**Background**

We run our own machining cells, where robots load round blanks into lathes and take finished parts out. We need a three-jaw centric pneumatic gripper that centres workpieces from outside or inside. Our fitters repair the grippers and we pay for the downtime.

**Goals**

- Hold workpieces of up to 30 kg, with 6,000 N over all jaws at 6 bar on 72 mm long fingers, gripping outward or inward.
- Move each jaw 16 mm, all together, in 0.5 s.
- Bring the workpiece's centre back within 0.05 mm.
- Carry 3,440 N along the gripper's axis, shared by the jaws.
- Signal open, closed and gripped through the 8 mm inductive switches we stock. End positions must also be readable with our 4 mm magnetic switches.
- Run 500,000 cycles between greasings. Seals must be changeable with hand tools.

**Constraints**

- At most 200 mm across with the jaws closed, 230 mm with them open, 90 mm high and 6.5 kg; the lathe doors and the robot's wrist set these.
- Air at 2 to 8 bar, by G1/8 hoses or through our adapter. The adapter has two outlets on a 145 mm circle, 30° apart, sealed by 5 x 1.5 mm O-rings.
- The adapter also has three M8 threads and two 6 mm dowels on a 146 mm circle.
- Our fingers take two M10 screws 32 mm apart, with 14 mm centring sleeves.
- Our spring-loaded workpiece pusher needs three seats on a 100 mm circle, 21 mm stepping to 14.5 mm.
- Dry cells with dust and fine chips, 5 to 80 °C.
- 500 grippers a year, in the middle price range. The maker is a machine shop with no budget for dies or moulds, and one fitter builds each gripper by hand.

---

## What a 72 mm finger does to the jaw

Each jaw gives 2,000 N. At the finger face that is 2,000 N x 72 mm = 144 N m. With friction of 0.1 at the workpiece, 6,000 N holds 600 N against a weight of 30 x 9.81 = 294 N. The gripper must deliver this in both directions, so a return spring is no answer.

## Getting three equal strokes from one supply

1. **One piston drives all three jaws.** Three radial cylinders would each need 2,000 N / 0.6 MPa = 3,333 mm², a 65 mm bore. Above the 33 mm that the jaw guides take, that is 98 mm before any wall, over the 90 mm limit, and the jaws would still need linking. One axial piston with a central wedge moves them together.

2. **The wedge hooks into the jaws.** A plain cone only pushes outward. Here each of three arms ends in a slanted T-head: its outer face opens the jaw, and its inner faces pull on two lips to close it.

3. **The ramps stand 35.2° from the axis.** A 23 mm piston stroke gives 23 x tan 35.2° = 16.2 mm at the jaw, less 0.05 mm of backlash.
   - At 30° the piston needs 27.7 mm. Jaws and cylinder each grow by 4.7 mm to keep the same hold, so the height reaches 97 mm.
   - At 39° a 20 mm stroke and 82 mm of height would do, but with friction of 0.1 and finger load only 5,600 N of the 6,000 N would be left.
   - At 45° with friction of 0.1, the jaws get 0.72 of the piston's pull, or 5,400 N, even before finger load.

4. **The bore is 130 mm and the shank 32 mm.** The closing side is the weaker: 12,470 mm² x 0.6 MPa = 7,480 N. With friction of 0.1 at ramps and guides, 1.05 of it reaches the jaws, 7,900 N before finger load. A 110 mm bore would give 5,500 N there. Finger load then presses the jaws harder on their guides (decision 7). The wedge pulls against that load at the jaw's inner end, so its 0.1 of guide friction comes off instead of adding: the ramps' 1.15 becomes 1.25, not 1.05. At friction 0.1 that leaves 1.25 x 7,480 / (1 + 0.1 x 2 x 95 / 39) = 6,300 N; at 0.05 it leaves about 8,000 N. The grip therefore depends on good grease: at friction 0.12 it is down to 5,800 N.

## Fitting a 23 mm stroke into 88 mm

5. **Pieces nest in each other.** The rod seal sits in a boss that enters a 5.5 mm dish in the piston. The piston's crown enters a dish in the rear cover. Ways 1.8 mm deep in the centre cover let the wedge come within 2 mm of the finger faces.

6. **The hold is shortest when closed.** Then 8 mm of the 12 mm heads are hooked, which gives 98 mm² per jaw. At 8 bar the ramp force is 3,325 N / sin 35.2° = 5,770 N, so 59 MPa. I estimate about 500 MPa in the R1 roots, still to be tested, so the wedge is case-hardened steel.

## Sliding in dust without a heavy body

7. **Plain T-slots guide the jaws.** Rolling guides have less friction, but chips dent their tracks, and sealing three of them takes room. Open, each jaw keeps about 59 mm of guide. The finger force about the guide's middle is 2,000 N x 95 mm = 190 N m. With reactions 39 mm apart that is 4.9 kN, a mean of 14 MPa on the lips.

8. **The housing is aluminium 7075-T6, hard anodised; jaws and wedge are 16MnCr5, case-hardened and ground.** The housing weighs about 2.5 kg. In steel it would weigh about 6.9 kg and break the mass limit by itself.

9. **The shank runs directly in the housing.** A 5 mm land below the rod seal guides it over the whole stroke. If one jaw alone takes 2,000 N, the land sees 2,000 / (5 x 32) = 12.5 MPa, not counting tilt.

## Air and signals

10. **Two G1/8 ports feed 4.2 mm drillings in the cylinder wall.** The drillings run on to M5 ports in the robot face, which are plugged until the adapter feeds them. Filling 305 cm³ in 0.5 s means 44 m/s in the drilling.

11. **Each jaw carries an adjustable cam under an 8 mm switch.** The three cams are set for gripped, closed and open. Three magnets in the piston serve two grooves for 4 mm switches. Switch leads stay outside; there is no wiring inside.

12. **An M5 purge port leads to where the jaw slots meet.** Low-pressure air there blows outward against dust.

## Making 500 a year without dies

- Housing: turned from bar, milled, fine bored, hard anodised.
- Rear cover and piston: 7075-T6, turned and milled, hard anodised.
- Wedge hook: turned, arms milled by indexing, case-hardened, ramps and shank ground.
- Base jaws: milled from flat bar, case-hardened, ground.
- Centre cover: 3 mm DC01 sheet, laser-cut, then milled and zinc plated.
- Switch cams and spindles: free-cutting steel, milled and turned.
- Sensor brackets: 7075-T6, milled and anodised.
- Cover film and name plate: cut from self-adhesive PET.
- Bought: nitrile O-rings, screws, plugs, magnets, dowel and spring pin.
- Bought and packed loose: two piloted check valves with hand vents, and two pressure switches.

## Assembly and service

1. Fit the rod seal from the cylinder side.
2. Lay cam and spindle into each jaw, add the lock screw, and slide the greased jaws in until they stand 23.5 mm out.
3. Press the spring pin into the wedge. Push the wedge in from the jaw side; it draws the jaws home.
4. Fit the shank seal, then the piston with its seal and magnets. The pin clocks it; one M10 screw holds it.
5. Fit dowel, static seals, rear cover and its plugs.
6. Fit centre cover, films, brackets and port plugs. Test for leaks, stroke and force. Pack the check valves and pressure switches with the gripper.

Vent the cylinder first, as the check valves trap its air. Three M8 bolts, reached from the jaw side, free the gripper from the robot. Six screws then open the cylinder, and the M10 screw frees the piston for its seal. The rod seal, or a new jaw, also needs the centre cover and the wedge out.

## Check against the brief

| Target | Verdict |
|---|---|
| 6,000 N on 72 mm fingers | Not shown: 6,300 N closing at an assumed friction of 0.1; about 8,000 N at 0.05, but 5,800 N at 0.12. To be tested; if the greased ramps and guides exceed 0.11, the bore must grow |
| 30 kg workpiece | Not shown for a moving robot. At rest and 6 bar, 6,300 N of grip holds 630 N against 294 N at friction 0.1, or 2.1 times the weight, where at least 2 is usual, but 1.97 times with 0.12 in the gripper; robot acceleration and overhang to be worked out, then tested |
| 16 mm per jaw | Met, 16.17 mm |
| 0.5 s stroke | To be tested |
| 0.05 mm repeatability | To be tested |
| 3,440 N axial | To be tested together with the grip; 1,147 N per jaw on about 700 mm² of lip adds a mean of 1.6 MPa to the grip's 14 MPa |
| Three signals, both switch types | Inductive: one position per jaw, to be tested, as the switch sits 0.5 mm over the cam's flag but only 1.9 mm over the rest of the cam. Magnetic: to be tested, as 8.5 mm lie between magnet and switch groove |
| 500,000 cycles between greasings | To be tested; planned interval one million |
| Seals changed with hand tools | Met: 2.5, 4, 5 and 6 mm hexagon keys reach them all; for the rod seal, the glued film over the centre cover's screws is peeled off and replaced |
| 200 / 230 mm across, 90 mm high | Met: 180, 208 and 88 mm |
| 6.5 kg | Met, 5.3 kg; if the wrist also carries the check valves and pressure switches, they have the other 1.2 kg |
| 2 to 8 bar | To be tested at both ends |
| Adapter, finger, pusher and hose connections | Met: air ports 30° apart on 145 mm, M8 bolt holes and 6 mm dowel holes on 146 mm; M10 threads 32 mm apart with 14 mm seats; 21 to 14.5 mm seats on 100 mm; G1/8 |
| 5 to 80 °C | To be tested; at 80 °C the aluminium slots gain about 0.03 mm of play on the steel jaws |
| Dust and chips | To be tested; the guides have no wipers and rely on grease and purge air |
| Middle price | Not costed; parts and fitter's time at 500 a year to be added up before release |

Trade-offs I accept:

- Air alone holds the grip. Any supply can fail with a workpiece in the jaws, so two piloted check valves are packed with each gripper, each with a hand vent to empty the cylinder before service. One must be fitted in each air line, close to the gripper or its adapter, and the gripper must not run without them.
- At 2 bar the grip is about a third, too little for 30 kg at friction 0.1. The two pressure switches packed with the gripper go between each check valve and the gripper. They must keep the robot from lifting below the pressure that the workpiece needs, which for 30 kg is 5.6 bar at friction 0.1 in the gripper but 6.1 bar at 0.12, so the measured grip must set it.
- The rear cover's spigot has 0.1 mm of clearance, so centring must be checked after the cylinder has been opened.

design.py (build123d, millimetres) builds the pieces and their assembly, and ends with product, the parts list, where each made piece names the folder of its shop programs. Its other words: bodies: what moves as one, the first standing still; joins: how the copies of a body hold; joints: a tree, each at 0 in the pose drawn; stops: copies that meet at the end of a range; couples: gears, screws, belts and cables; order: each copy with the way it comes from, and how far; show: about six seconds of the product at work; stands: false if it is held, hung or bolted down; mounted: what a wall, door or bench holds; part_of: the larger machine; carries: the load of its use; yearly: how many are made in a year; spec: the ratings, loads, sizes and flows of such a product; aside: pushed off its place meanwhile; drives: what moves each axis; tools: tool points with their payload.

FILE: design.py
"""Three-jaw centric pneumatic gripper, size 160: a piston moves a wedge hook, and this three jaws in T-slots."""
from math import cos, pi, radians, sin, tan

from build123d import *


# Heights run from the jaws' finger faces to the robot face. Pieces about the gripper's axis are drawn with jaw 1 along +X; the ports face -X.
JAW_ANGLES = (0, 120, 240)
FLANK_ANGLES = (60, 180, 300)
FRONT = 180
POSE = 90

# Drive
JAW_STROKE = 16
PISTON_STROKE = 23
BORE_D, ROD_D = 130, 32  # 592 cm3 a double stroke
RAMP = 35.2  # from the axis: enough for the jaw's stroke plus the hook's backlash; a wider angle costs grip
JAW_RATIO = tan(radians(RAMP))
BAR_RATED, BAR_MOST, STROKE_SECONDS = 6, 8, 0.5
GRIP, AXIAL_LOAD, FINGER_L, WORKPIECE_KG = 6000, 3440, 72, 30
GUIDE_PLAY, ROD_PLAY, PISTON_PLAY = 0.06, 0.07, 0.14  # greased; anodising takes 0.025 off each
HOOK_PLAY = 0.04  # between ground ramps; for the rated grip, ramps and guides are greased anew every million cycles

# Housing, outside
BODY_D, DRUM_D = 180, 161
FACE_Z, LEDGE_Z, SHOULDER_Z, SEAM_Z, HEIGHT = 1, 28.5, 49, 81.5, 88
EDGE, BREAK, SEAM_EDGE = 0.5, 0.3, 0.2
FLANK_CHAMFER = 3.2
FLAT_R = 83.5  # on the two rear flanks
BOLT_R, BOLT_D = 73, 9  # ISO 273 clearance for the three M8 mounting bolts
FLUTE_D, FLUTE_BLEND = 15, 2
STAR_R, STAR_MOUTH_D, STAR_MOUTH_DEPTH, STAR_D = 50, 21, 3.5, 14.5  # seats for a pressing star
STAR_DEPTH = 12
PLATE_AT, PLATE_L, PLATE_W, PLATE_DEPTH, PLATE_GAP = (-58.3, 35.6), 45, 12, 0.4, 0.3

# Housing, guides
NECK_W, SLOT_W, LIP_Z, SLOT_Z = 27, 40, 13, 33
RELIEF_W, RELIEF_Z, GROOVE_W, GROOVE_Z = 19, 33.3, 7, 34.7
HUB_D, POCKET_W, POCKET_R, POCKET_CORNER, POCKET_Z = 42, 25, 49, 6.5, 38.5  # room for the wedge

# Housing, cylinder
FLOOR_Z, BOSS_D, BOSS_Z = 42.5, 44, 48.5
MOUTH_D, MOUTH_Z, LEAD_IN_L = 131, 76, 1.3  # the piston seal passes the window of A before the lead-in squeezes it
ROD_GROOVE_D, ROD_GROOVE_W, ROD_SEAL_Z = 36.2, 3.15, 45.6  # high in the boss: the land under it guides the shank over the whole stroke
SEAL_SEAT_D, SEAL_SEAT_DEPTH = 134.8, 1.15
PISTON_SEAL, ROD_SEAL, SHANK_SEAL, COVER_SEAL, AIR_SEAL = (124.5, 3), (31.5, 2.5), (14, 1.5), (131, 1.5), (5, 1.5)  # bore and cord

# Air: port A opens, port B closes
PORT_SPREAD, PORT_Z = 15, 66.5
PORTS = PORT_A, PORT_B = FRONT + PORT_SPREAD, FRONT - PORT_SPREAD
G18_D, G18_PITCH, G18_DRILL = 9.728, 0.907, 8.8  # G1/8 to ISO 228
SPOT_D, SPOT_R = 17, 79.8
PORT_THREAD, PORT_DEPTH = 7.5, 10.3  # for stud ends to ISO 16030
AIR_R, AIR_D, AIR_SEAT_D = 72.5, 4.2, 8.2  # drillings along the wall
FEED_M, FEED_PLUG_L = 5, 5  # ports in the robot face, shut by set screws
AIR_END_Z, WINDOW_Z = (PORT_Z, FLOOR_Z - 1), (MOUTH_Z, FLOOR_Z)  # of A and B
WINDOW_D, WINDOW_H = 25, 2.5  # windows from the drillings into the bore
PURGE_R, PURGE_Z, PURGE_MOUTH_D = BOLT_R - FLUTE_D / 2, 16.5, 5.2
PURGE_THREAD, PURGE_DEPTH = 9, 43
PLUG_D, PLUG_H, PLUG_L, PLUG_KEY, PLUG_SEAL_D, PLUG_SEAL_H = 14.6, 2.8, 5.5, 5, 13.6, 0.5

# Rear cover
COVER_T = HEIGHT - SEAM_Z
SPIGOT_L, SPIGOT_PLAY = 3, 0.1
REAR_SCREW_R, REAR_SCREW_ANGLES, REAR_THREAD = 72.5, range(30, 360, 60), 16
DOWEL_D, DOWEL_L, DOWEL_ANGLE, DOWEL_DEPTH, DOWEL_SOCKET = 5, 10, 45, 7.3, 3.2
DOWEL_DRILL, DOWEL_FIT, CHIP_ROOM = 4.8, 0.02, 0.8  # reamed under in the housing and over in the cover
LOCATOR_D, LOCATOR_ANGLES = 6, (105, 285)  # H7 for the adapter's ISO 8734 dowels
SINK = 0.2  # screw heads and magnets lie this far under the faces of rear cover and piston

# Sensors: an 8 mm inductive switch behind each jaw, and C-grooves for 4 mm magnetic switches
SENSOR_R, SENSOR_D, SENSOR_WAY_D = 81.5, 8, 8.2  # the way is open before the whole face, which the bracket holds 0.5 over the cam's flag
NOTCH_R, NOTCH_D = 82, 13
RECESS_R, RECESS_W, RECESS_Z, RECESS_CORNER = 76.5, 25, 49.5, 5.5
C_ANGLES, C_R, C_D, C_WAY_R, C_WAY_W = (75, 315), 70.6, 4.2, 72, 13
BRACKET_T, BRACKET_W, BRACKET_H, BRACKET_Z, BRACKET_ROUND, BRACKET_CORNER = 12, 20, 16, 60.5, 1, 1.2
BRACKET_SLIT, BRACKET_CBORE_D, BRACKET_CBORE, BRACKET_THREAD = 1, 5.8, 3.3, 6.5
FIXING_AT, CLAMP_AT = ((-6.3, -3.75), (-6.3, 3.75)), (6.3, 0)

# Base jaw, closed
JAW_W, JAW_IN_R, JAW_OUT_R, JAW_EDGE, BACK_EDGE = 26, 36, 86, 0.4, 0.8
UNDERCUT_W, UNDERCUT_DEPTH = 1, 0.7  # run-out for the grinding wheel beside the neck
NOSE_R, NOSE_Z = 12.5, 2  # runs in a way under the centre cover
FINGER_R = (45, 77)
SLEEVE_D, SLEEVE_DEPTH, FINGER_THREAD_Z, FINGER_DRILL_Z = 14, 4, 17, 20.5  # H7 seats for centring sleeves, over M10
CHANNEL_W, CHANNEL_Z = 15, 23.5
CHANNEL_R, CHANNEL_CORNER, YOKE_T, COLLAR_ROOM = 55, 2.5, 2, 0.1

# Wedge hook, closed; the heads' outer faces meet its tip at HOOK_R
TIP_Z = NOSE_Z + PISTON_STROKE  # open, it is level with the jaws' noses; closed, it is still hooked 8 deep
WEDGE_H, WEDGE_D, WEDGE_BLEND, SHANK_ROOT = 12, 93, 36, 0.8
HOOK_R, HOOK_T, HOOK_W, WEB_W, LIP_T, HOOK_GAP = 39.5, 8, 20, 8, 8, 0.3
HOOK_ROOT, HOOK_LEAD, HOOK_LEAD_R = 1, 1, 34  # radius at every root of heads and lips; lead-in chamfers, and where they start
HEAD_SLOT_W, WEB_SLOT_W = HOOK_W + 2 * HOOK_ROOT, WEB_W + 2 * HOOK_ROOT
PILOT_D, PILOT_L, PILOT_PLAY, PILOT_EDGE, SHANK_LEAD = 31, 1.5, 0.04, 0.4, 1.2
SHANK_THREAD, STRETCH_D, STRETCH_L = 26, 10.5, 8
SHANK_GROOVE_R, SHANK_GROOVE_W, SHANK_GROOVE_DEPTH = sum(SHANK_SEAL) / 2, 2, 1.15
PIN_D, PIN_L, PIN_WALL, PIN_R, PIN_DEPTH = 3, 8, 0.6, 12, 6  # a spring pin clocks the piston, so that its magnets face the C-grooves

# Piston, closed
RIM_T, RIM_EDGE, DISH_D, STOP_D, STOP_T = 11.5, 0.8, 46, 100, 12.5
CROWN_D, CROWN_H, CROWN_GAP = 66, 2.5, 0.5  # lies in a dish of the rear cover
PISTON_GROOVE_D, PISTON_GROOVE_W, LAND = 125, 4, 5  # the land before the seal guides it
PIN_SOCKET_D, PIN_SOCKET = 3.3, 2.5
PISTON_T = STOP_T + CROWN_H
RIM_Z = SEAM_Z - SPIGOT_L - STOP_T
DISH_DEPTH = BOSS_Z + PISTON_STROKE - RIM_Z
WEDGE_L = RIM_Z + DISH_DEPTH + PILOT_L - TIP_Z
MAGNET_D, MAGNET_H, MAGNET_R, MAGNET_PLAY = 8, 4, 56, 0.1  # in the rear face, so that they stay beside the C-grooves over the whole stroke
MAGNET_ANGLES = [C_ANGLES[0] + a for a in JAW_ANGLES]

# Centre cover, and the film that hides its screws
CAP_D, CAP_FLAT_R, CAP_Z, CAP_T, CAP_EDGE, CAP_GAP = 75, 35.5, 0.5, 3, 1, 0.3
CAP_WAY_DEPTH = CAP_Z + CAP_T + CAP_GAP - NOSE_Z  # ways in its back let the wedge stand deeper in the jaws
CAP_SCREW_R, CAP_HOLE_D, CAP_THREAD, CAP_DRILL, CAP_HUB_D = 27, 4.8, 8.1, 9.3, 38
FILM_D, FILM_FLAT_R, FILM_T = 64, 29.6, 0.25

# Switch cam: the spindle sets it; the lock screw then bears on the channel's end, and draws the spindle's collar tight on its yoke
CAM_PLAY, CAM_AXIS_Z, CAM_HOLE_Y, FLAG_W = 0.1, 28.5, 3.4, 6.4
CAM_HEIGHTS = [z - CAM_AXIS_Z for z in (CHANNEL_Z, SLOT_Z, GROOVE_Z - 0.3)]  # underside, back and flag
CAM_L, CAM_EDGE = 13, 1.5  # so long that its tail stays under the housing at any setting of an open jaw
FLAG_L, LOCK_L, LOCK_CBORE_D, LOCK_CBORE = 5, 25, 5.8, 5.5
CAM_SETTINGS = (75, 83, 69)  # outer faces, set to signal gripped, closed and open
SPINDLE_M, SPINDLE_END_R, COLLAR_D, COLLAR_T, DRIVER_W, DRIVER_DEPTH = 4, 81, 7, 2.4, 0.6, 1.2
COLLAR_R = CHANNEL_R - YOKE_T - COLLAR_T
COLLAR_POCKET_W = COLLAR_T + 2 * COLLAR_ROOM
COLLAR_POCKET_R, COLLAR_POCKET_Z = CHANNEL_R - YOKE_T - COLLAR_POCKET_W / 2, CAM_AXIS_Z - COLLAR_D / 2 - COLLAR_ROOM
YOKE_W = SPINDLE_M + 2 * COLLAR_ROOM
YOKE_Z = CAM_AXIS_Z - YOKE_W / 2
SPINDLE_L, SPINDLE_THREAD_Z = SPINDLE_END_R - COLLAR_R, COLLAR_T + YOKE_T

# Metric threads: pitch, tap drill, clearance hole; ISO 10642 heads are 2.24 d across
PITCH = {3: 0.5, 4: 0.7, 5: 0.8, 6: 1, 10: 1.5}
TAP_DRILL = {3: 2.5, 4: 3.3, 5: 4.2, 6: 5, 10: 8.5}
CLEAR = {3: 3.4, 6: 6.6, 10: 11}
HEAD = 2.24
DRILL_POINT = 140

LOW = (Align.CENTER, Align.CENTER, Align.MIN)
HIGH = (Align.CENTER, Align.CENTER, Align.MAX)
OUTWARD = (Align.MIN, Align.CENTER)


def polar(r, angle):
    return r * cos(radians(angle)), r * sin(radians(angle))


def around(r, angles, z=0):
    """Places on a circle, each with its X pointing outward."""
    return [Rot(0, 0, a) * Pos(r, 0, z) for a in angles]


def from_below(r, angles, z):
    return [place * Rot(180, 0, 0) for place in around(r, angles, z)]


def radial(r, angle, z):
    """A plane that faces outward, with its Y up."""
    return Plane((*polar(r, angle), z), x_dir=(*polar(1, angle + 90), 0), z_dir=(*polar(1, angle), 0))


def ramp_plane(angle, tip_z):
    """Square to a ramp: X is the normal of the head's outer face, Z runs along the ramp."""
    return Plane(Rot(0, 0, angle) * Pos(HOOK_R, 0, tip_z) * Rot(0, RAMP, 0))


def point_length(d):
    return d / 2 / tan(radians(DRILL_POINT / 2))


def drilled_for(m, thread):
    """Depth of the tap drill under a blind thread."""
    return thread + 3 * PITCH[m]


def turned(profile):
    """A solid of revolution about Z from (radius, height) corners."""
    with BuildPart() as solid:
        with BuildSketch(Plane.XZ):
            Polygon(*profile, align=None)
        revolve(axis=Axis.Z)
    return solid.part


def blind_hole(d, depth):
    return turned([(0, 0), (0, -depth - point_length(d)), (d / 2, -depth), (d / 2, 0)])


def tapped_hole(m, thread, depth=None, drill=None):
    drill, depth = drill or TAP_DRILL[m], depth or drilled_for(m, thread)
    return turned([(0, 0), (0, -depth - point_length(drill)), (drill / 2, -depth), (drill / 2, -thread), (m / 2, -thread), (m / 2, 0)])


def three_flats(d, flat_r):
    with BuildSketch() as outline:
        Circle(d / 2)
        with Locations(around(flat_r, JAW_ANGLES)):
            Rectangle(d, d, align=OUTWARD, mode=Mode.SUBTRACT)
    return outline.sketch


def housing_profile():
    body, drum, mouth, bore, rod = BODY_D / 2, DRUM_D / 2, MOUTH_D / 2, BORE_D / 2, ROD_D / 2
    seat_z, groove_z = SEAM_Z - SEAL_SEAT_DEPTH, ROD_SEAL_Z - ROD_GROOVE_W / 2
    return [(rod + EDGE, FACE_Z), (body - EDGE, FACE_Z), (body, FACE_Z + EDGE), (body, SHOULDER_Z - SEAM_EDGE), (body - SEAM_EDGE, SHOULDER_Z),
            (drum, SHOULDER_Z), (drum, SEAM_Z - SEAM_EDGE), (drum - SEAM_EDGE, SEAM_Z),
            (SEAL_SEAT_D / 2, SEAM_Z), (SEAL_SEAT_D / 2, seat_z), (mouth + SEAM_EDGE, seat_z), (mouth, seat_z - SEAM_EDGE),
            (mouth, MOUTH_Z), (bore, MOUTH_Z - LEAD_IN_L),
            (bore, FLOOR_Z), (BOSS_D / 2, FLOOR_Z), (BOSS_D / 2, BOSS_Z), (rod + BREAK, BOSS_Z), (rod, BOSS_Z - BREAK),
            (rod, groove_z + ROD_GROOVE_W), (ROD_GROOVE_D / 2, groove_z + ROD_GROOVE_W), (ROD_GROOVE_D / 2, groove_z), (rod, groove_z),
            (rod, POCKET_Z + EDGE), (rod + EDGE, POCKET_Z)]


def make_housing():
    with BuildPart() as housing:
        add(turned(housing_profile()))

        # Flanks: a flat, a pocket with a flute for the bolt's head, a chamfer and the bolt's hole
        with BuildSketch():
            with Locations(around(FLAT_R, FLANK_ANGLES)):
                Rectangle(BODY_D / 4, BODY_D, align=OUTWARD)
        extrude(amount=SHOULDER_Z, mode=Mode.SUBTRACT)
        with BuildSketch(mode=Mode.PRIVATE) as flank:
            Rectangle(BODY_D / 4, BODY_D, align=OUTWARD)
            Circle(FLUTE_D / 2)
            fillet([v for v in flank.vertices() if abs(v.X) < 0.01 and abs(v.Y) < FLUTE_D], FLUTE_BLEND)
        with BuildSketch():
            with Locations(around(BOLT_R, FLANK_ANGLES)):
                add(flank.sketch)
        extrude(amount=LEDGE_Z, mode=Mode.SUBTRACT)
        with BuildSketch(*[Plane(place * Rot(90, 0, 0)) for place in around(BOLT_R, FLANK_ANGLES, FACE_Z)]):
            Polygon((-FLANK_CHAMFER, 0), (1, 0), (1, FLANK_CHAMFER + 1), align=None)
        extrude(amount=BODY_D / 2, both=True, mode=Mode.SUBTRACT)
        with Locations(around(BOLT_R, FLANK_ANGLES, LEDGE_Z)):
            Cylinder(BOLT_D / 2, HEIGHT, align=LOW, mode=Mode.SUBTRACT)
            Cone(BOLT_D / 2 + BREAK, BOLT_D / 2, BREAK, align=LOW, mode=Mode.SUBTRACT)

        # T-slots, with broken edges, and a relief and the cam's groove in their floors
        with BuildSketch(*[radial(0, a, 0) for a in JAW_ANGLES]):
            for width, low, high in ((NECK_W, 0, LIP_Z), (SLOT_W, LIP_Z, SLOT_Z), (RELIEF_W, SLOT_Z, RELIEF_Z), (GROOVE_W, RELIEF_Z, GROOVE_Z)):
                with Locations((0, (low + high) / 2)):
                    Rectangle(width, high - low)
            Trapezoid(NECK_W + 2 * (FACE_Z + BREAK), FACE_Z + BREAK, 45, align=(Align.CENTER, Align.MIN))
        extrude(amount=BODY_D, mode=Mode.SUBTRACT)

        # Pocket for the wedge hook
        with BuildSketch():
            Circle(HUB_D / 2)
            with Locations(around(0, JAW_ANGLES)):
                RectangleRounded(POCKET_R, POCKET_W, POCKET_CORNER, align=OUTWARD)
        extrude(amount=POCKET_Z, mode=Mode.SUBTRACT)

        # Jaw face: seats of the centre cover, the pressing star and the name plate
        Cylinder(CAP_D / 2 + CAP_GAP, CAP_Z + CAP_T, align=LOW, mode=Mode.SUBTRACT)
        with Locations(from_below(CAP_SCREW_R, FLANK_ANGLES, CAP_Z + CAP_T)):
            add(tapped_hole(4, CAP_THREAD, CAP_DRILL), mode=Mode.SUBTRACT)
        with Locations(around(STAR_R, FLANK_ANGLES, FACE_Z)):
            add(turned([(0, 0), (STAR_MOUTH_D / 2 + BREAK, 0), (STAR_MOUTH_D / 2, BREAK), (STAR_MOUTH_D / 2, STAR_MOUTH_DEPTH), (STAR_D / 2 + EDGE, STAR_MOUTH_DEPTH),
                        (STAR_D / 2, STAR_MOUTH_DEPTH + EDGE), (STAR_D / 2, STAR_DEPTH), (0, STAR_DEPTH)]), mode=Mode.SUBTRACT)
        with BuildSketch():
            with Locations(PLATE_AT):
                SlotOverall(PLATE_L, PLATE_W, rotation=90)
        extrude(amount=FACE_Z + PLATE_DEPTH, mode=Mode.SUBTRACT)

        # Recesses for the brackets, and the inductive switches' ways through into the T-slots
        with BuildSketch(*[radial(RECESS_R, a, RECESS_Z) for a in JAW_ANGLES]):
            RectangleRounded(RECESS_W, HEIGHT, RECESS_CORNER, align=(Align.CENTER, Align.MIN))
        extrude(amount=BRACKET_T, mode=Mode.SUBTRACT)
        with Locations([radial(RECESS_R, a, BRACKET_Z) for a in JAW_ANGLES]):
            with Locations(*FIXING_AT):
                add(tapped_hole(3, BRACKET_THREAD), mode=Mode.SUBTRACT)
        for r, d, z in ((NOTCH_R, NOTCH_D, RECESS_Z), (SENSOR_R, SENSOR_WAY_D, SLOT_Z)):
            with Locations(around(r, JAW_ANGLES, z)):
                Cylinder(d / 2, HEIGHT, align=LOW, mode=Mode.SUBTRACT)

        # C-grooves for magnetic switches
        with BuildSketch(Plane.XY.offset(RECESS_Z)):
            add(c_grooves())
        extrude(amount=HEIGHT, mode=Mode.SUBTRACT)
        with Locations(around(C_R, C_ANGLES, RECESS_Z)):
            Cone(0, C_D / 2, point_length(C_D), align=HIGH, mode=Mode.SUBTRACT)

        # Rear face: cover screws and dowel
        with Locations(around(REAR_SCREW_R, REAR_SCREW_ANGLES, SEAM_Z)):
            add(tapped_hole(6, REAR_THREAD), mode=Mode.SUBTRACT)
        with Locations(around(BOLT_R, [DOWEL_ANGLE], SEAM_Z)):
            Cylinder((DOWEL_D - DOWEL_FIT) / 2, DOWEL_DEPTH, align=HIGH, mode=Mode.SUBTRACT)
            add(blind_hole(DOWEL_DRILL, DOWEL_DEPTH + CHIP_ROOM), mode=Mode.SUBTRACT)

        # Air: each port meets a drilling, which a window opens into its end of the cylinder
        for angle, window_z, end_z in zip(PORTS, WINDOW_Z, AIR_END_Z):
            with Locations(radial(SPOT_R, angle, PORT_Z)):
                Cylinder(SPOT_D / 2, PLUG_H, align=LOW, mode=Mode.SUBTRACT)
                add(tapped_hole(G18_D, PORT_THREAD, PORT_DEPTH, G18_DRILL), mode=Mode.SUBTRACT)
            with Locations(around(AIR_R, [angle], SEAM_Z)):
                Cylinder(AIR_SEAT_D / 2, SEAL_SEAT_DEPTH, align=HIGH, mode=Mode.SUBTRACT)
                add(blind_hole(AIR_D, SEAM_Z - end_z), mode=Mode.SUBTRACT)
            with Locations(around(AIR_R - WINDOW_D / 2, [angle], window_z)):
                Cylinder(WINDOW_D / 2, WINDOW_H, align=LOW, mode=Mode.SUBTRACT)

        # M5 purge port, from the front flute into the wedge's pocket
        with Locations(radial(PURGE_R, FRONT, PURGE_Z)):
            add(tapped_hole(5, PURGE_THREAD, PURGE_DEPTH), mode=Mode.SUBTRACT)
            with Locations((0, 0, -PURGE_MOUTH_D / 2)):
                Cone(0, PURGE_MOUTH_D, PURGE_MOUTH_D, align=LOW, mode=Mode.SUBTRACT)
    return housing.part


def c_grooves():
    with BuildSketch() as grooves:
        with Locations(around(C_R, C_ANGLES)):
            Circle(C_D / 2)
        with Locations(around(C_WAY_R + C_WAY_W, C_ANGLES)):
            SlotOverall(2 * C_WAY_W, C_WAY_W)
    return grooves.sketch


def make_rear_cover():
    """Origin: the middle of the face that lies on the housing."""
    rim, spigot = DRUM_D / 2, (MOUTH_D - SPIGOT_PLAY) / 2
    with BuildPart() as cover:
        add(turned([(0, -SPIGOT_L), (spigot - BREAK, -SPIGOT_L), (spigot, BREAK - SPIGOT_L), (spigot, 0), (rim - SEAM_EDGE, 0),
                    (rim, SEAM_EDGE), (rim, COVER_T - SEAM_EDGE), (rim - SEAM_EDGE, COVER_T), (0, COVER_T)]))
        with Locations((0, 0, -SPIGOT_L)):
            Cylinder(CROWN_D / 2 + CROWN_GAP, CROWN_H + CROWN_GAP, align=LOW, mode=Mode.SUBTRACT)
        with BuildSketch():
            add(c_grooves())
            with Locations(around(NOTCH_R, JAW_ANGLES)):
                Circle(NOTCH_D / 2)
            with Locations(around(BOLT_R, FLANK_ANGLES)):
                Circle(BOLT_D / 2)
            with Locations(around(BOLT_R, LOCATOR_ANGLES)):
                Circle(LOCATOR_D / 2)
        extrude(amount=COVER_T, mode=Mode.SUBTRACT)
        with Locations(around(AIR_R, PORTS, COVER_T)):  # M5 ports with O-ring seats, for a feed through the adapter
            CounterBoreHole(FEED_M / 2, AIR_SEAT_D / 2, SEAL_SEAT_DEPTH)
        with Locations(around(REAR_SCREW_R, REAR_SCREW_ANGLES, COVER_T)):
            CounterSinkHole(CLEAR[6] / 2, HEAD * 6 / 2 + SINK, counter_sink_angle=90)
        with Locations(from_below(BOLT_R, [DOWEL_ANGLE], 0)):
            Cylinder((DOWEL_D + DOWEL_FIT) / 2, DOWEL_SOCKET, align=HIGH, mode=Mode.SUBTRACT)
            add(blind_hole(DOWEL_DRILL, DOWEL_SOCKET + CHIP_ROOM), mode=Mode.SUBTRACT)
    return cover.part


def make_piston():
    """Origin: the middle of its rod side. The dish stops on the housing's boss, the ring round the crown on the rear cover."""
    rim, root, seat = (BORE_D - PISTON_PLAY) / 2, PISTON_GROOVE_D / 2, PILOT_D / 2
    with BuildPart() as piston:
        add(turned([(0, DISH_DEPTH + PILOT_L), (seat, DISH_DEPTH + PILOT_L), (seat, DISH_DEPTH + BREAK), (seat + BREAK, DISH_DEPTH),
                    (DISH_D / 2, DISH_DEPTH), (DISH_D / 2, 0), (rim - RIM_EDGE, 0), (rim, RIM_EDGE),
                    (rim, LAND), (root, LAND), (root, LAND + PISTON_GROOVE_W), (rim, LAND + PISTON_GROOVE_W), (rim, RIM_T - RIM_EDGE), (rim - RIM_EDGE, RIM_T),
                    (STOP_D / 2, RIM_T), (STOP_D / 2, STOP_T), (CROWN_D / 2, STOP_T), (CROWN_D / 2, PISTON_T), (0, PISTON_T)]))
        with Locations((0, 0, PISTON_T)):
            CounterSinkHole(CLEAR[10] / 2, HEAD * 10 / 2 + SINK, counter_sink_angle=90)
        with Locations(around(MAGNET_R, MAGNET_ANGLES, RIM_T)):
            Cylinder((MAGNET_D + MAGNET_PLAY) / 2, MAGNET_H + SINK, align=HIGH, mode=Mode.SUBTRACT)
        with Locations((PIN_R, 0, DISH_DEPTH + PILOT_L)):
            Cylinder(PIN_SOCKET_D / 2, PIN_SOCKET, align=LOW, mode=Mode.SUBTRACT)
    return piston.part


def shank_profile():
    shank, pilot, shoulder = (ROD_D - ROD_PLAY) / 2, (PILOT_D - PILOT_PLAY) / 2, WEDGE_L - PILOT_L
    return [(shank, WEDGE_H), (shank, shoulder - SHANK_LEAD), (pilot, shoulder), (pilot, WEDGE_L - PILOT_EDGE), (pilot - PILOT_EDGE, WEDGE_L)]


def make_wedge_hook():
    """Origin: the middle of its tip."""
    with BuildPart() as wedge:
        with BuildSketch() as star:
            with Locations(around(0, JAW_ANGLES)):
                Rectangle(WEDGE_D, HOOK_W, align=OUTWARD)
            fillet(star.vertices().sort_by_distance((0, 0, 0))[:3], WEDGE_BLEND)
            Circle(WEDGE_D / 2, mode=Mode.INTERSECT)
        extrude(amount=WEDGE_H)

        # Chamfers on the rim and on both sides lead each head into its jaw
        chamfer(wedge.faces().sort_by(Axis.Z)[-1].edges().sort_by_distance((0, 0, 0))[-3:], HOOK_LEAD)
        with BuildSketch(*[radial(HOOK_LEAD_R, a, WEDGE_H) for a in JAW_ANGLES]):
            with Locations([(side * HOOK_W / 2, 0) for side in (1, -1)]):
                RegularPolygon(HOOK_LEAD, 4)
        extrude(amount=WEDGE_D / 2, mode=Mode.SUBTRACT)

        # Each arm ends in a slanted T-head: its outer face opens the jaw, the two grooves take the jaw's lips
        for angle in JAW_ANGLES:
            with BuildSketch(ramp_plane(angle, 0)):
                with Locations((-HOOK_PLAY / 2, 0)):
                    Rectangle(HOOK_T, 2 * HOOK_W, align=OUTWARD)
                with Locations([(-HOOK_T - LIP_T - HOOK_GAP, side * (WEB_W + HOOK_T) / 2) for side in (1, -1)]):
                    RectangleRounded(LIP_T + HOOK_GAP + HOOK_PLAY / 2, HOOK_T, HOOK_ROOT, align=OUTWARD)
            extrude(amount=2 * WEDGE_H, both=True, mode=Mode.SUBTRACT)

        # Shank, with a lead-in for the rod seal, a pilot and a pin for the piston, and a thread that starts deep enough for the screw to stretch
        add(turned([(0, WEDGE_H), *shank_profile(), (0, WEDGE_L)]))
        fillet(wedge.edges().filter_by(GeomType.CIRCLE).sort_by_distance((0, 0, WEDGE_H))[0], SHANK_ROOT)
        with Locations((0, 0, WEDGE_L)):
            add(tapped_hole(10, SHANK_THREAD), mode=Mode.SUBTRACT)
            add(blind_hole(STRETCH_D, STRETCH_L), mode=Mode.SUBTRACT)
        with Locations((PIN_R, 0, WEDGE_L)):
            Cylinder(PIN_D / 2, PIN_DEPTH, align=HIGH, mode=Mode.SUBTRACT)

        # A seal in its end keeps the air from passing the piston along the screw
        with BuildSketch(Plane.XY.offset(WEDGE_L)):
            Circle(SHANK_GROOVE_R + SHANK_GROOVE_W / 2)
            Circle(SHANK_GROOVE_R - SHANK_GROOVE_W / 2, mode=Mode.SUBTRACT)
        extrude(amount=-SHANK_GROOVE_DEPTH, mode=Mode.SUBTRACT)
    return wedge.part


def make_base_jaw():
    """Origin: where the plane of its finger face meets the gripper's axis, when closed."""
    back_z = SLOT_Z - GUIDE_PLAY / 2
    with BuildPart() as jaw:
        with BuildSketch(Plane.YZ.offset(NOSE_R)):
            Rectangle(JAW_W, back_z, align=(Align.CENTER, Align.MIN))
            with Locations((0, (LIP_Z + SLOT_Z) / 2)):
                Rectangle(SLOT_W - GUIDE_PLAY, SLOT_Z - LIP_Z - GUIDE_PLAY)
            with Locations([(side * (JAW_W + UNDERCUT_W) / 2, LIP_Z) for side in (1, -1)]):
                Rectangle(UNDERCUT_W, 2 * UNDERCUT_DEPTH, mode=Mode.SUBTRACT)
        extrude(amount=JAW_OUT_R - NOSE_R)
        chamfer(jaw.faces().sort_by(Axis.Z)[-1].edges().filter_by(Axis.X), BACK_EDGE)
        Box(2 * JAW_IN_R, SLOT_W, NOSE_Z, align=LOW, mode=Mode.SUBTRACT)
        chamfer(jaw.faces().sort_by(Axis.Z)[0].edges(), JAW_EDGE)

        # Slanted nose and T-slot for the wedge's head
        with BuildSketch(ramp_plane(0, TIP_Z)):
            RectangleRounded(HOOK_T, HEAD_SLOT_W, HOOK_ROOT, align=(Align.MAX, Align.CENTER))
            Rectangle(HOOK_T + LIP_T, WEB_SLOT_W, align=(Align.MAX, Align.CENTER))
            with Locations((-HOOK_T - LIP_T, 0)):
                Rectangle(SLOT_W, 2 * SLOT_W, align=(Align.MAX, Align.CENTER))
        extrude(amount=2 * SLOT_Z, both=True, mode=Mode.SUBTRACT)

        # Finger holes: the inner one is blind, the outer one runs into the cam's channel
        with Locations([(r, 0, 0) for r in FINGER_R]):
            Cylinder(SLEEVE_D / 2, SLEEVE_DEPTH, align=LOW, mode=Mode.SUBTRACT)
            Cone(SLEEVE_D / 2 + BREAK, SLEEVE_D / 2, BREAK, align=LOW, mode=Mode.SUBTRACT)
        with Locations(from_below(FINGER_R[0], [0], 0)):
            add(tapped_hole(10, FINGER_THREAD_Z, FINGER_DRILL_Z), mode=Mode.SUBTRACT)
        with Locations((FINGER_R[1], 0, 0)):
            Hole(10 / 2)

        # The cam's channel; a yoke and a pocket at its end hold the spindle's collar
        with BuildSketch(Plane.XY.offset(CHANNEL_Z)):
            with Locations((CHANNEL_R, 0)):
                RectangleRounded(JAW_OUT_R, CHANNEL_W, CHANNEL_CORNER, align=OUTWARD)
        extrude(amount=SLOT_Z, mode=Mode.SUBTRACT)
        chamfer([e for e in jaw.edges(Select.NEW).group_by(Axis.Z)[-1] if e.center().X < JAW_OUT_R - 1], BACK_EDGE)
        with BuildSketch(Plane.XY.offset(COLLAR_POCKET_Z)):
            with Locations((COLLAR_POCKET_R, CAM_HOLE_Y)):
                SlotCenterToCenter(COLLAR_D, COLLAR_POCKET_W, rotation=90)
        extrude(amount=SLOT_Z, mode=Mode.SUBTRACT)
        with BuildSketch(Plane.XY.offset(YOKE_Z)):
            with Locations((COLLAR_POCKET_R, CAM_HOLE_Y)):
                Rectangle(COLLAR_D, YOKE_W, align=OUTWARD)
        extrude(amount=SLOT_Z, mode=Mode.SUBTRACT)
    return jaw.part


def make_switch_cam():
    """Origin: the middle of its outer face, at the spindle's height."""
    low, high, flag = CAM_HEIGHTS
    with BuildPart() as cam:
        for width, top, length in ((CHANNEL_W - CAM_PLAY, high, CAM_L), (FLAG_W, flag, FLAG_L)):
            with BuildSketch(Plane.YZ):
                with Locations((0, low)):
                    Rectangle(width, top - low, align=(Align.CENTER, Align.MIN))
            extrude(amount=-length)
        chamfer(cam.faces().sort_by(Axis.X)[0].edges().filter_by(Axis.Z), CAM_EDGE)
        with Locations(Plane.YZ):
            with Locations((CAM_HOLE_Y, 0)):
                Hole(SPINDLE_M / 2)
            with Locations((-CAM_HOLE_Y, 0)):
                CounterBoreHole(3 / 2, LOCK_CBORE_D / 2, LOCK_CBORE)
    return cam.part


def make_cam_spindle():
    shank = SPINDLE_M / 2
    with BuildPart() as spindle:
        add(turned([(0, 0), (COLLAR_D / 2, 0), (COLLAR_D / 2, COLLAR_T), (shank, COLLAR_T),
                    (shank, SPINDLE_L - EDGE), (shank - EDGE, SPINDLE_L), (0, SPINDLE_L)]))
        with Locations((0, 0, SPINDLE_L)):
            Box(COLLAR_D, DRIVER_W, DRIVER_DEPTH, align=HIGH, mode=Mode.SUBTRACT)
    return spindle.part


def make_centre_cover():
    with BuildPart() as cover:
        extrude(three_flats(CAP_D, CAP_FLAT_R), CAP_T)
        chamfer(cover.faces().sort_by(Axis.Z)[-1].edges(), CAP_EDGE)
        with Locations(around(CAP_SCREW_R, FLANK_ANGLES, CAP_T)):
            CounterSinkHole(CAP_HOLE_D / 2, HEAD * 4 / 2, counter_sink_angle=90)
        with BuildSketch():  # ways for the wedge's tip and the jaws' noses
            Circle(CAP_HUB_D / 2)
            with Locations(around(0, JAW_ANGLES)):
                Rectangle(CAP_D, NECK_W, align=OUTWARD)
        extrude(amount=CAP_WAY_DEPTH, mode=Mode.SUBTRACT)
    return cover.part


def make_cover_film():
    with BuildPart() as film:
        extrude(three_flats(FILM_D, FILM_FLAT_R), FILM_T)
    return film.part


def make_name_plate():
    with BuildPart() as plate:
        with BuildSketch():
            SlotOverall(PLATE_L - 2 * PLATE_GAP, PLATE_W - 2 * PLATE_GAP, rotation=90)
        extrude(amount=FILM_T)
    return plate.part


def make_sensor_bracket():
    """Origin: the middle of its back; Z points outward and Y along the switch."""
    axis_z = SENSOR_R - RECESS_R
    with BuildPart() as bracket:
        with BuildSketch():
            RectangleRounded(BRACKET_W, BRACKET_H, BRACKET_CORNER)
        extrude(amount=BRACKET_T)
        fillet(bracket.faces().sort_by(Axis.Z)[-1].edges(), BRACKET_ROUND)
        with Locations(Plane.XY.offset(BRACKET_T)):
            with Locations(*FIXING_AT):
                CounterBoreHole(CLEAR[3] / 2, BRACKET_CBORE_D / 2, BRACKET_CBORE)
            with Locations(CLAMP_AT):
                CounterBoreHole(CLEAR[3] / 2, BRACKET_CBORE_D / 2, BRACKET_CBORE, BRACKET_T - axis_z)
                Hole(3 / 2)
        with BuildSketch(Plane.XZ):  # slit clamp for an M8 inductive switch to IEC 60947-5-2
            with Locations((0, axis_z)):
                Circle(SENSOR_D / 2)
                Rectangle(BRACKET_W, BRACKET_SLIT, align=OUTWARD)
        extrude(amount=BRACKET_H, both=True, mode=Mode.SUBTRACT)
    return bracket.part


def socketed(profile, top_z, key, depth):
    """A turned fastener with a countersunk hexagon socket."""
    with BuildPart() as fastener:
        add(turned(profile))
        with BuildSketch(Plane.XY.offset(top_z)):
            RegularPolygon(key / 2, 6, major_radius=False)
        extrude(amount=-depth, mode=Mode.SUBTRACT)
        with Locations((0, 0, top_z)):
            Cone(0.42 * key, 0.62 * key, 0.12 * key, align=HIGH, mode=Mode.SUBTRACT)
    return fastener.part


def screw_tip(m, length):
    return [(0, -length), (0.4 * m, -length), (m / 2, 0.1 * m - length)]


def make_cap_screw(length):
    """ISO 4762 M3."""
    return socketed([*screw_tip(3, length), (1.5, 0), (2.75, 0), (2.75, 2.7), (2.5, 3), (0, 3)], 3, 2.5, 1.65)


def make_lock_screw():
    return socketed([*screw_tip(3, LOCK_L), (1.5, 0), (2.75, 0), (2.75, 2.1), (2.5, 2.4), (0, 2.4)], 2.4, 2.4, 1.2)


def make_sunk_screw(m, length, key):
    """ISO 10642."""
    return socketed([*screw_tip(m, length), (m / 2, (1 - HEAD) * m / 2), (HEAD * m / 2, 0), (0, 0)], 0, key, 0.44 * m)


def make_feed_plug():
    """ISO 4026 M5."""
    return socketed([*screw_tip(FEED_M, FEED_PLUG_L), (FEED_M / 2, 0), (0, 0)], 0, 2.5, 2)


def make_port_plug():
    with BuildPart() as plug:
        add(socketed([*screw_tip(G18_D, PLUG_L), (G18_D / 2, 0), (PLUG_SEAL_D / 2, 0), (PLUG_SEAL_D / 2, PLUG_SEAL_H),
                      (PLUG_D / 2, PLUG_SEAL_H), (PLUG_D / 2, PLUG_H), (0, PLUG_H)], PLUG_H, PLUG_KEY, 4))
        fillet(plug.faces().sort_by(Axis.Z)[-1].outer_wire().edges(), 0.7)
    return plug.part


def make_o_ring(bore, cord):
    with BuildPart() as ring:
        Torus((bore + cord) / 2, cord / 2)
    return ring.part


def make_pin(d, length, edge):
    """A dowel or a disc magnet."""
    with BuildPart() as pin:
        Cylinder(d / 2, length, align=LOW)
        chamfer(pin.edges().filter_by(GeomType.CIRCLE), edge)
    return pin.part


def make_spring_pin():
    """ISO 8752, as fitted."""
    with BuildPart() as pin:
        add(make_pin(PIN_D, PIN_L, BREAK))
        with BuildSketch():
            Circle(PIN_D / 2 - PIN_WALL)
            Rectangle(PIN_D, PIN_WALL / 2, align=OUTWARD)
        extrude(amount=PIN_L, mode=Mode.SUBTRACT)
    return pin.part

if __name__ == "__main__":
    pose, flip = Rot(0, 0, POSE), Rot(180, 0, 0)
    jaw, cam, spindle, bracket = make_base_jaw(), make_switch_cam(), make_cam_spindle(), make_sensor_bracket()
    fixing_screw, clamp_screw, plug = make_cap_screw(14), make_cap_screw(8), make_port_plug()
    lock_screw, cap_screw, rear_screw = make_lock_screw(), make_sunk_screw(4, 10, 2.5), make_sunk_screw(6, 20, 4)
    magnet, air_seal, feed_plug = make_pin(MAGNET_D, MAGNET_H, 0.2), make_o_ring(*AIR_SEAL), make_feed_plug()
    seats = [pose * radial(RECESS_R, a, BRACKET_Z).location for a in JAW_ANGLES]
    cams = [pose * Rot(0, 0, a) * Pos(r, 0, CAM_AXIS_Z) for a, r in zip(JAW_ANGLES, CAM_SETTINGS)]
    head_z = BRACKET_T - BRACKET_CBORE
    assembly = Compound(children=[
        pose * make_housing(),  # Housing-1
        pose * Pos(0, 0, SEAM_Z) * make_rear_cover(),  # Rear cover-1
        pose * Pos(0, 0, RIM_Z) * make_piston(),  # Piston-1
        pose * Pos(0, 0, TIP_Z) * make_wedge_hook(),  # Wedge hook-1
        *[pose * place * jaw for place in around(0, JAW_ANGLES)],  # Base jaw
        *[place * cam for place in cams],  # Switch cam
        *[pose * radial(COLLAR_R, a, CAM_AXIS_Z).location * Pos(CAM_HOLE_Y, 0) * spindle for a in JAW_ANGLES],  # Cam spindle
        *[pose * radial(CHANNEL_R + LOCK_L, a, CAM_AXIS_Z).location * Pos(-CAM_HOLE_Y, 0) * lock_screw for a in JAW_ANGLES],  # Cam lock screw
        pose * Pos(0, 0, CAP_Z + CAP_T) * flip * make_centre_cover(),  # Centre cover-1
        *[pose * place * cap_screw for place in from_below(CAP_SCREW_R, FLANK_ANGLES, CAP_Z)],  # Centre cover screw
        pose * Pos(0, 0, CAP_Z - FILM_T) * make_cover_film(),  # Cover film-1
        pose * Pos(*PLATE_AT, FACE_Z + PLATE_DEPTH - FILM_T) * make_name_plate(),  # Name plate-1
        *[seat * bracket for seat in seats],  # Sensor bracket
        *[seat * Pos(*at, head_z) * Rot(0, 0, 30) * fixing_screw for seat in seats for at in FIXING_AT],  # Bracket screw
        *[seat * Pos(*CLAMP_AT, head_z) * Rot(0, 0, 30) * clamp_screw for seat in seats],  # Sensor clamp screw
        *[pose * radial(SPOT_R, a, PORT_Z).location * Rot(0, 0, 30) * plug for a in PORTS],  # Port plug
        *[pose * place * rear_screw for place in around(REAR_SCREW_R, REAR_SCREW_ANGLES, HEIGHT - SINK)],  # Rear cover screw
        pose * Pos(*polar(BOLT_R, DOWEL_ANGLE), SEAM_Z - DOWEL_DEPTH) * make_pin(DOWEL_D, DOWEL_L, 0.5),  # Dowel-1
        Pos(0, 0, RIM_Z + PISTON_T - SINK) * make_sunk_screw(10, 30, 6),  # Piston screw-1
        pose * Pos(PIN_R, 0, TIP_Z + WEDGE_L - PIN_DEPTH) * make_spring_pin(),  # Piston pin-1
        *[pose * place * magnet for place in around(MAGNET_R, MAGNET_ANGLES, RIM_Z + RIM_T - SINK - MAGNET_H)],  # Magnet
        Pos(0, 0, RIM_Z + LAND + PISTON_GROOVE_W / 2) * make_o_ring(*PISTON_SEAL),  # Piston seal-1
        Pos(0, 0, ROD_SEAL_Z) * make_o_ring(*ROD_SEAL),  # Rod seal-1
        Pos(0, 0, TIP_Z + WEDGE_L - SHANK_GROOVE_DEPTH / 2) * make_o_ring(*SHANK_SEAL),  # Shank seal-1
        Pos(0, 0, SEAM_Z - SEAL_SEAT_DEPTH / 2) * make_o_ring(*COVER_SEAL),  # Cover seal-1
        *[pose * place * air_seal for place in around(AIR_R, PORTS, SEAM_Z - SEAL_SEAT_DEPTH / 2)],  # Transfer seal
        *[pose * place * feed_plug for place in around(AIR_R, PORTS, HEIGHT - SEAL_SEAT_DEPTH - SINK)],  # Feed plug
    ])


def at(r, angle, z):
    return [*polar(r, angle + POSE), z]


def copies(name, count):
    return [f"{name}-{k + 1}" for k in range(count)]


def o_ring(size):
    return {"bought": "ORING {}x{}".format(*size), "material": "rubber NBR"}


JAWS = list(enumerate(JAW_ANGLES, 1))
UP, DOWN = [0, 0, 1], [0, 0, -1]
PULL_PER_BAR = 0.1 * pi / 4 * (BORE_D ** 2 - ROD_D ** 2)
ALLOY, CASE_STEEL, FREE_STEEL = "aluminium 7075-T6", "case-hardening steel 16MnCr5", "free-cutting steel 11SMnPb30"
ANODISED = "#b5a693 anodised aluminium"

product = {
    "name": "Three-jaw centric pneumatic gripper, size 160",
    "yearly": 500,
    "pieces": {
        "Housing": {"folder": "housing", "material": ALLOY, "finish": ANODISED},
        "Rear cover": {"folder": "rear_cover", "material": ALLOY, "finish": ANODISED},
        "Piston": {"folder": "piston", "material": ALLOY, "finish": ANODISED},
        "Wedge hook": {"folder": "wedge_hook", "material": CASE_STEEL, "finish": "steel"},
        "Base jaw": {"folder": "base_jaw", "material": CASE_STEEL, "finish": "steel"},
        "Switch cam": {"folder": "switch_cam", "material": FREE_STEEL, "finish": "zinc steel",
                       "threads": [{"male": False, "d": SPINDLE_M, "pitch": PITCH[SPINDLE_M], "from": [0, CAM_HOLE_Y, 0], "to": [-CAM_L, CAM_HOLE_Y, 0]}]},
        "Cam spindle": {"folder": "cam_spindle", "material": FREE_STEEL, "finish": "blackened steel",
                        "threads": [{"male": True, "d": SPINDLE_M, "pitch": PITCH[SPINDLE_M], "from": [0, 0, SPINDLE_L], "to": [0, 0, SPINDLE_THREAD_Z]}]},
        "Centre cover": {"folder": "centre_cover", "material": "steel DC01", "finish": "zinc steel"},
        "Cover film": {"folder": "cover_film", "material": "PET", "finish": "#153f63 plastic"},
        "Name plate": {"folder": "name_plate", "material": "PET", "finish": "#153f63 plastic"},
        "Sensor bracket": {"folder": "sensor_bracket", "material": ALLOY, "finish": "#2b292c anodised aluminium"},
        "Cam lock screw": {"bought": f"hexalobular cheese head screw ISO 14580 M3x{LOCK_L}", "material": "bolt steel 23MnB4", "finish": "zinc steel", "grams": 1.5,
                           "threads": [{"male": True, "d": 3, "pitch": PITCH[3], "from": [0, 0, 0], "to": [0, 0, -LOCK_L]}]},
        "Centre cover screw": {"bought": "ISO10642 M4x10"},  # with threadlocker
        "Bracket screw": {"bought": "ISO4762 M3x14", "finish": "zinc steel"},  # with threadlocker
        "Sensor clamp screw": {"bought": "ISO4762 M3x8", "finish": "zinc steel"},  # draws the bracket's slit shut on a switch, which is sold apart
        "Rear cover screw": {"bought": "ISO10642 M6x20"},  # with threadlocker
        "Piston screw": {"bought": "ISO10642 M10x30"},  # with threadlocker
        "Piston pin": {"bought": f"slotted spring pin ISO 8752 {PIN_D}x{PIN_L}", "material": "spring steel", "finish": "blackened steel", "grams": 0.3},
        "Feed plug": {"bought": f"ISO4026 M{FEED_M}x{FEED_PLUG_L}"},  # with thread sealant
        "Dowel": {"bought": f"ISO2338 {DOWEL_D}x{DOWEL_L}"},
        "Magnet": {"bought": f"MAGNET {MAGNET_D}x{MAGNET_H}"},
        "Port plug": {"bought": "blanking plug G1/8 with hexagon socket and captive seal", "material": "brass", "finish": "chrome", "grams": 6,
                      "threads": [{"male": True, "d": G18_D, "pitch": G18_PITCH, "from": [0, 0, 0], "to": [0, 0, -PLUG_L]}]},
        "Piston seal": o_ring(PISTON_SEAL),
        "Rod seal": o_ring(ROD_SEAL),
        "Shank seal": o_ring(SHANK_SEAL),
        "Cover seal": o_ring(COVER_SEAL),
        "Transfer seal": o_ring(AIR_SEAL),
    },
    "bodies": {
        "housing": ["Housing-1"],
        "piston": ["Piston-1", "Wedge hook-1", "Piston screw-1", "Piston pin-1", "Piston seal-1", "Shank seal-1", *copies("Magnet", 3)],
        **{f"jaw {k}": [f"Base jaw-{k}", f"Switch cam-{k}", f"Cam spindle-{k}", f"Cam lock screw-{k}"] for k, _ in JAWS},
    },
    "joins": [
        ["Dowel-1", "Housing-1", "press"],
        ["Piston pin-1", "Wedge hook-1", "press"],
        ["Cover film-1", "Centre cover-1", "glue"],
        ["Name plate-1", "Housing-1", "glue"],
        *[[magnet, "Piston-1", "glue"] for magnet in copies("Magnet", 3)],
    ],
    "joints": [
        {"name": "piston", "type": "slide", "on": "housing", "moves": "piston", "at": [0, 0, ROD_SEAL_Z], "axis": DOWN, "range": [0, PISTON_STROKE]},
        *[{"name": f"jaw {k}", "type": "slide", "on": "housing", "moves": f"jaw {k}", "at": at(sum(FINGER_R) / 2, a, (LIP_Z + SLOT_Z) / 2),
           "axis": at(1, a, 0), "range": [0, PISTON_STROKE * JAW_RATIO]} for k, a in JAWS],
    ],
    # Sliding ramps that drive both ways, with 0.05 of backlash at the jaw
    "couples": [{"follows": f"jaw {k}", "drive": "piston", "ratio": JAW_RATIO, "between": [f"Base jaw-{k}", "Wedge hook-1"]} for k, _ in JAWS],
    "stops": [
        {"joint": "piston", "at": 0, "between": ["Piston-1", "Rear cover-1"]},
        {"joint": "piston", "at": PISTON_STROKE, "between": ["Piston-1", "Housing-1"]},
    ],
    # Supply: air at 2 to 8 bar from a 5/2 valve outside, into A (opens) or B (closes). All four ports are shut as delivered: for hoses, fittings take
    # the place of the G1/8 plugs; for a feed through the adapter, the M5 plugs come out instead, and the adapter squeezes two 5 x 1.5 O-rings,
    # packed loose with the mounting bolts, into their seats. The gripper has no cables or boards of its own.
    # The air alone holds the grip, so two piloted check valves with hand vents and two pressure switches are packed loose too, for the air lines.
    # The ratings are the closing pull; the opening push is 6% more
    "drives": [{"joint": "piston", "by": ["Housing-1", "Piston-1"], "rated": round(BAR_RATED * PULL_PER_BAR), "peak": round(BAR_MOST * PULL_PER_BAR),
                "speed": PISTON_STROKE / STROKE_SECONDS, "brake": False}],
    # Fingers on all three jaws share the workpiece, on the gripper's axis
    "tools": [{"on": "Base jaw-1", "at": at(sum(FINGER_R) / 2, 0, 0), "payload_kg": WORKPIECE_KG}],
    "order": [
        {"put": ["Housing-1"]},
        {"put": ["Rod seal-1"], "from": UP, "travel": 45},
        *[step for k, a in JAWS for step in (
            {"group": f"cam {k}", "steps": [
                {"put": [f"Switch cam-{k}"]},
                {"put": [f"Cam spindle-{k}"], "from": at(-1, a, 0), "travel": 35}]},
            {"group": f"jaw {k}", "steps": [
                {"put": [f"Base jaw-{k}"]},
                {"put": [f"@cam {k}"], "from": UP, "travel": 20},
                {"put": [f"Cam lock screw-{k}"], "from": at(1, a, 0), "travel": 35}]},
            {"put": [f"@jaw {k}"], "from": at(1, a, 0), "travel": 85})],
        {"group": "wedge", "steps": [
            {"put": ["Wedge hook-1"]},
            {"put": ["Piston pin-1"], "from": UP, "travel": 15}]},
        # The jaws stand 23.5 out, within 1, as the heads' narrow ends enter their slots and the shank its bore; from there the wedge draws them home
        {"put": ["@wedge"], "from": DOWN, "travel": 77,
         "aside": {f"{name}-{k}": at(38, a, 0) for k, a in JAWS for name in ("Base jaw", "Switch cam", "Cam spindle", "Cam lock screw")}},
        {"put": ["Shank seal-1"], "from": UP, "travel": 20},
        {"group": "piston", "steps": [
            {"put": ["Piston-1"]},
            {"put": copies("Magnet", 3), "from": UP, "travel": 15},
            {"put": ["Piston seal-1"], "from": UP, "travel": 15}]},
        {"put": ["@piston"], "from": UP, "travel": 30},
        {"put": ["Piston screw-1"], "from": UP, "travel": 45},
        {"put": ["Dowel-1", "Cover seal-1", *copies("Transfer seal", 2)], "from": UP, "travel": 20},
        {"put": ["Rear cover-1"], "from": UP, "travel": 25},
        {"put": copies("Rear cover screw", 6), "from": UP, "travel": 30},
        {"put": copies("Feed plug", 2), "from": UP, "travel": 15},
        {"put": ["Centre cover-1"], "from": DOWN, "travel": 20},
        {"put": copies("Centre cover screw", 3), "from": DOWN, "travel": 20},
        {"put": ["Cover film-1", "Name plate-1"], "from": DOWN, "travel": 15},
        *[step for k, a in JAWS for step in (
            {"put": [f"Sensor bracket-{k}"], "from": at(1, a, 0), "travel": 25},
            {"put": [f"Bracket screw-{2 * k - 1}", f"Bracket screw-{2 * k}", f"Sensor clamp screw-{k}"], "from": at(1, a, 0), "travel": 25})],
        {"put": ["Port plug-1"], "from": at(1, PORT_A, 0), "travel": 20},
        {"put": ["Port plug-2"], "from": at(1, PORT_B, 0), "travel": 20},
    ],
    "show": [
        {"move": {"piston": PISTON_STROKE}, "seconds": 1.5},
        {"move": {"piston": PISTON_STROKE / 2}, "seconds": 1.5},
        {"move": {"piston": PISTON_STROKE}, "seconds": 1.5},
        {"move": {"piston": 0}, "seconds": 1.5},
    ],
    "stands": False,
    "mounted": ["Rear cover-1"],  # it lies on the adapter, and three M8 bolts through housing and cover hold both
    "part_of": "robot arm",
    "carries": [{"on": copies("Base jaw", 3), "newtons": AXIAL_LOAD}],
    "spec": {
        "size": [BODY_D, None, HEIGHT],
        "grams": 5300,
        "mates": [["Housing-1", "G1/8"], ["Rear cover-1", f"PCD {2 * BOLT_R}"], ["Base jaw-1", "M10"]],
        "work": [{"drive": "piston", "by": "fluid", "out": "jaw 1", "travel": JAW_STROKE, "newtons": GRIP / 3, "rated": round(BAR_RATED * PULL_PER_BAR / 3)}],
        "loads": [{"in": "Housing-1", "bar": BAR_MOST}, {"in": "Rear cover-1", "bar": BAR_MOST}, {"in": "Piston-1", "bar": BAR_MOST},
                  *[{"on": f"Base jaw-{k}", "newtons": GRIP / 3, "way": at(1, a, 0), "at": at(FINGER_R[0], a, -FINGER_L)} for k, a in JAWS]],
        "flows": [{"of": "air", "bar": BAR_RATED, "in": at(AIR_R, PORT_A, PORT_Z), "out": at(MAGNET_R, PORT_A, RIM_Z + (RIM_T + STOP_T) / 2)},
                  {"of": "air", "bar": BAR_RATED, "in": at(AIR_R, PORT_B, PORT_Z), "out": at(MAGNET_R, PORT_B, BOSS_Z)}],
    },
}
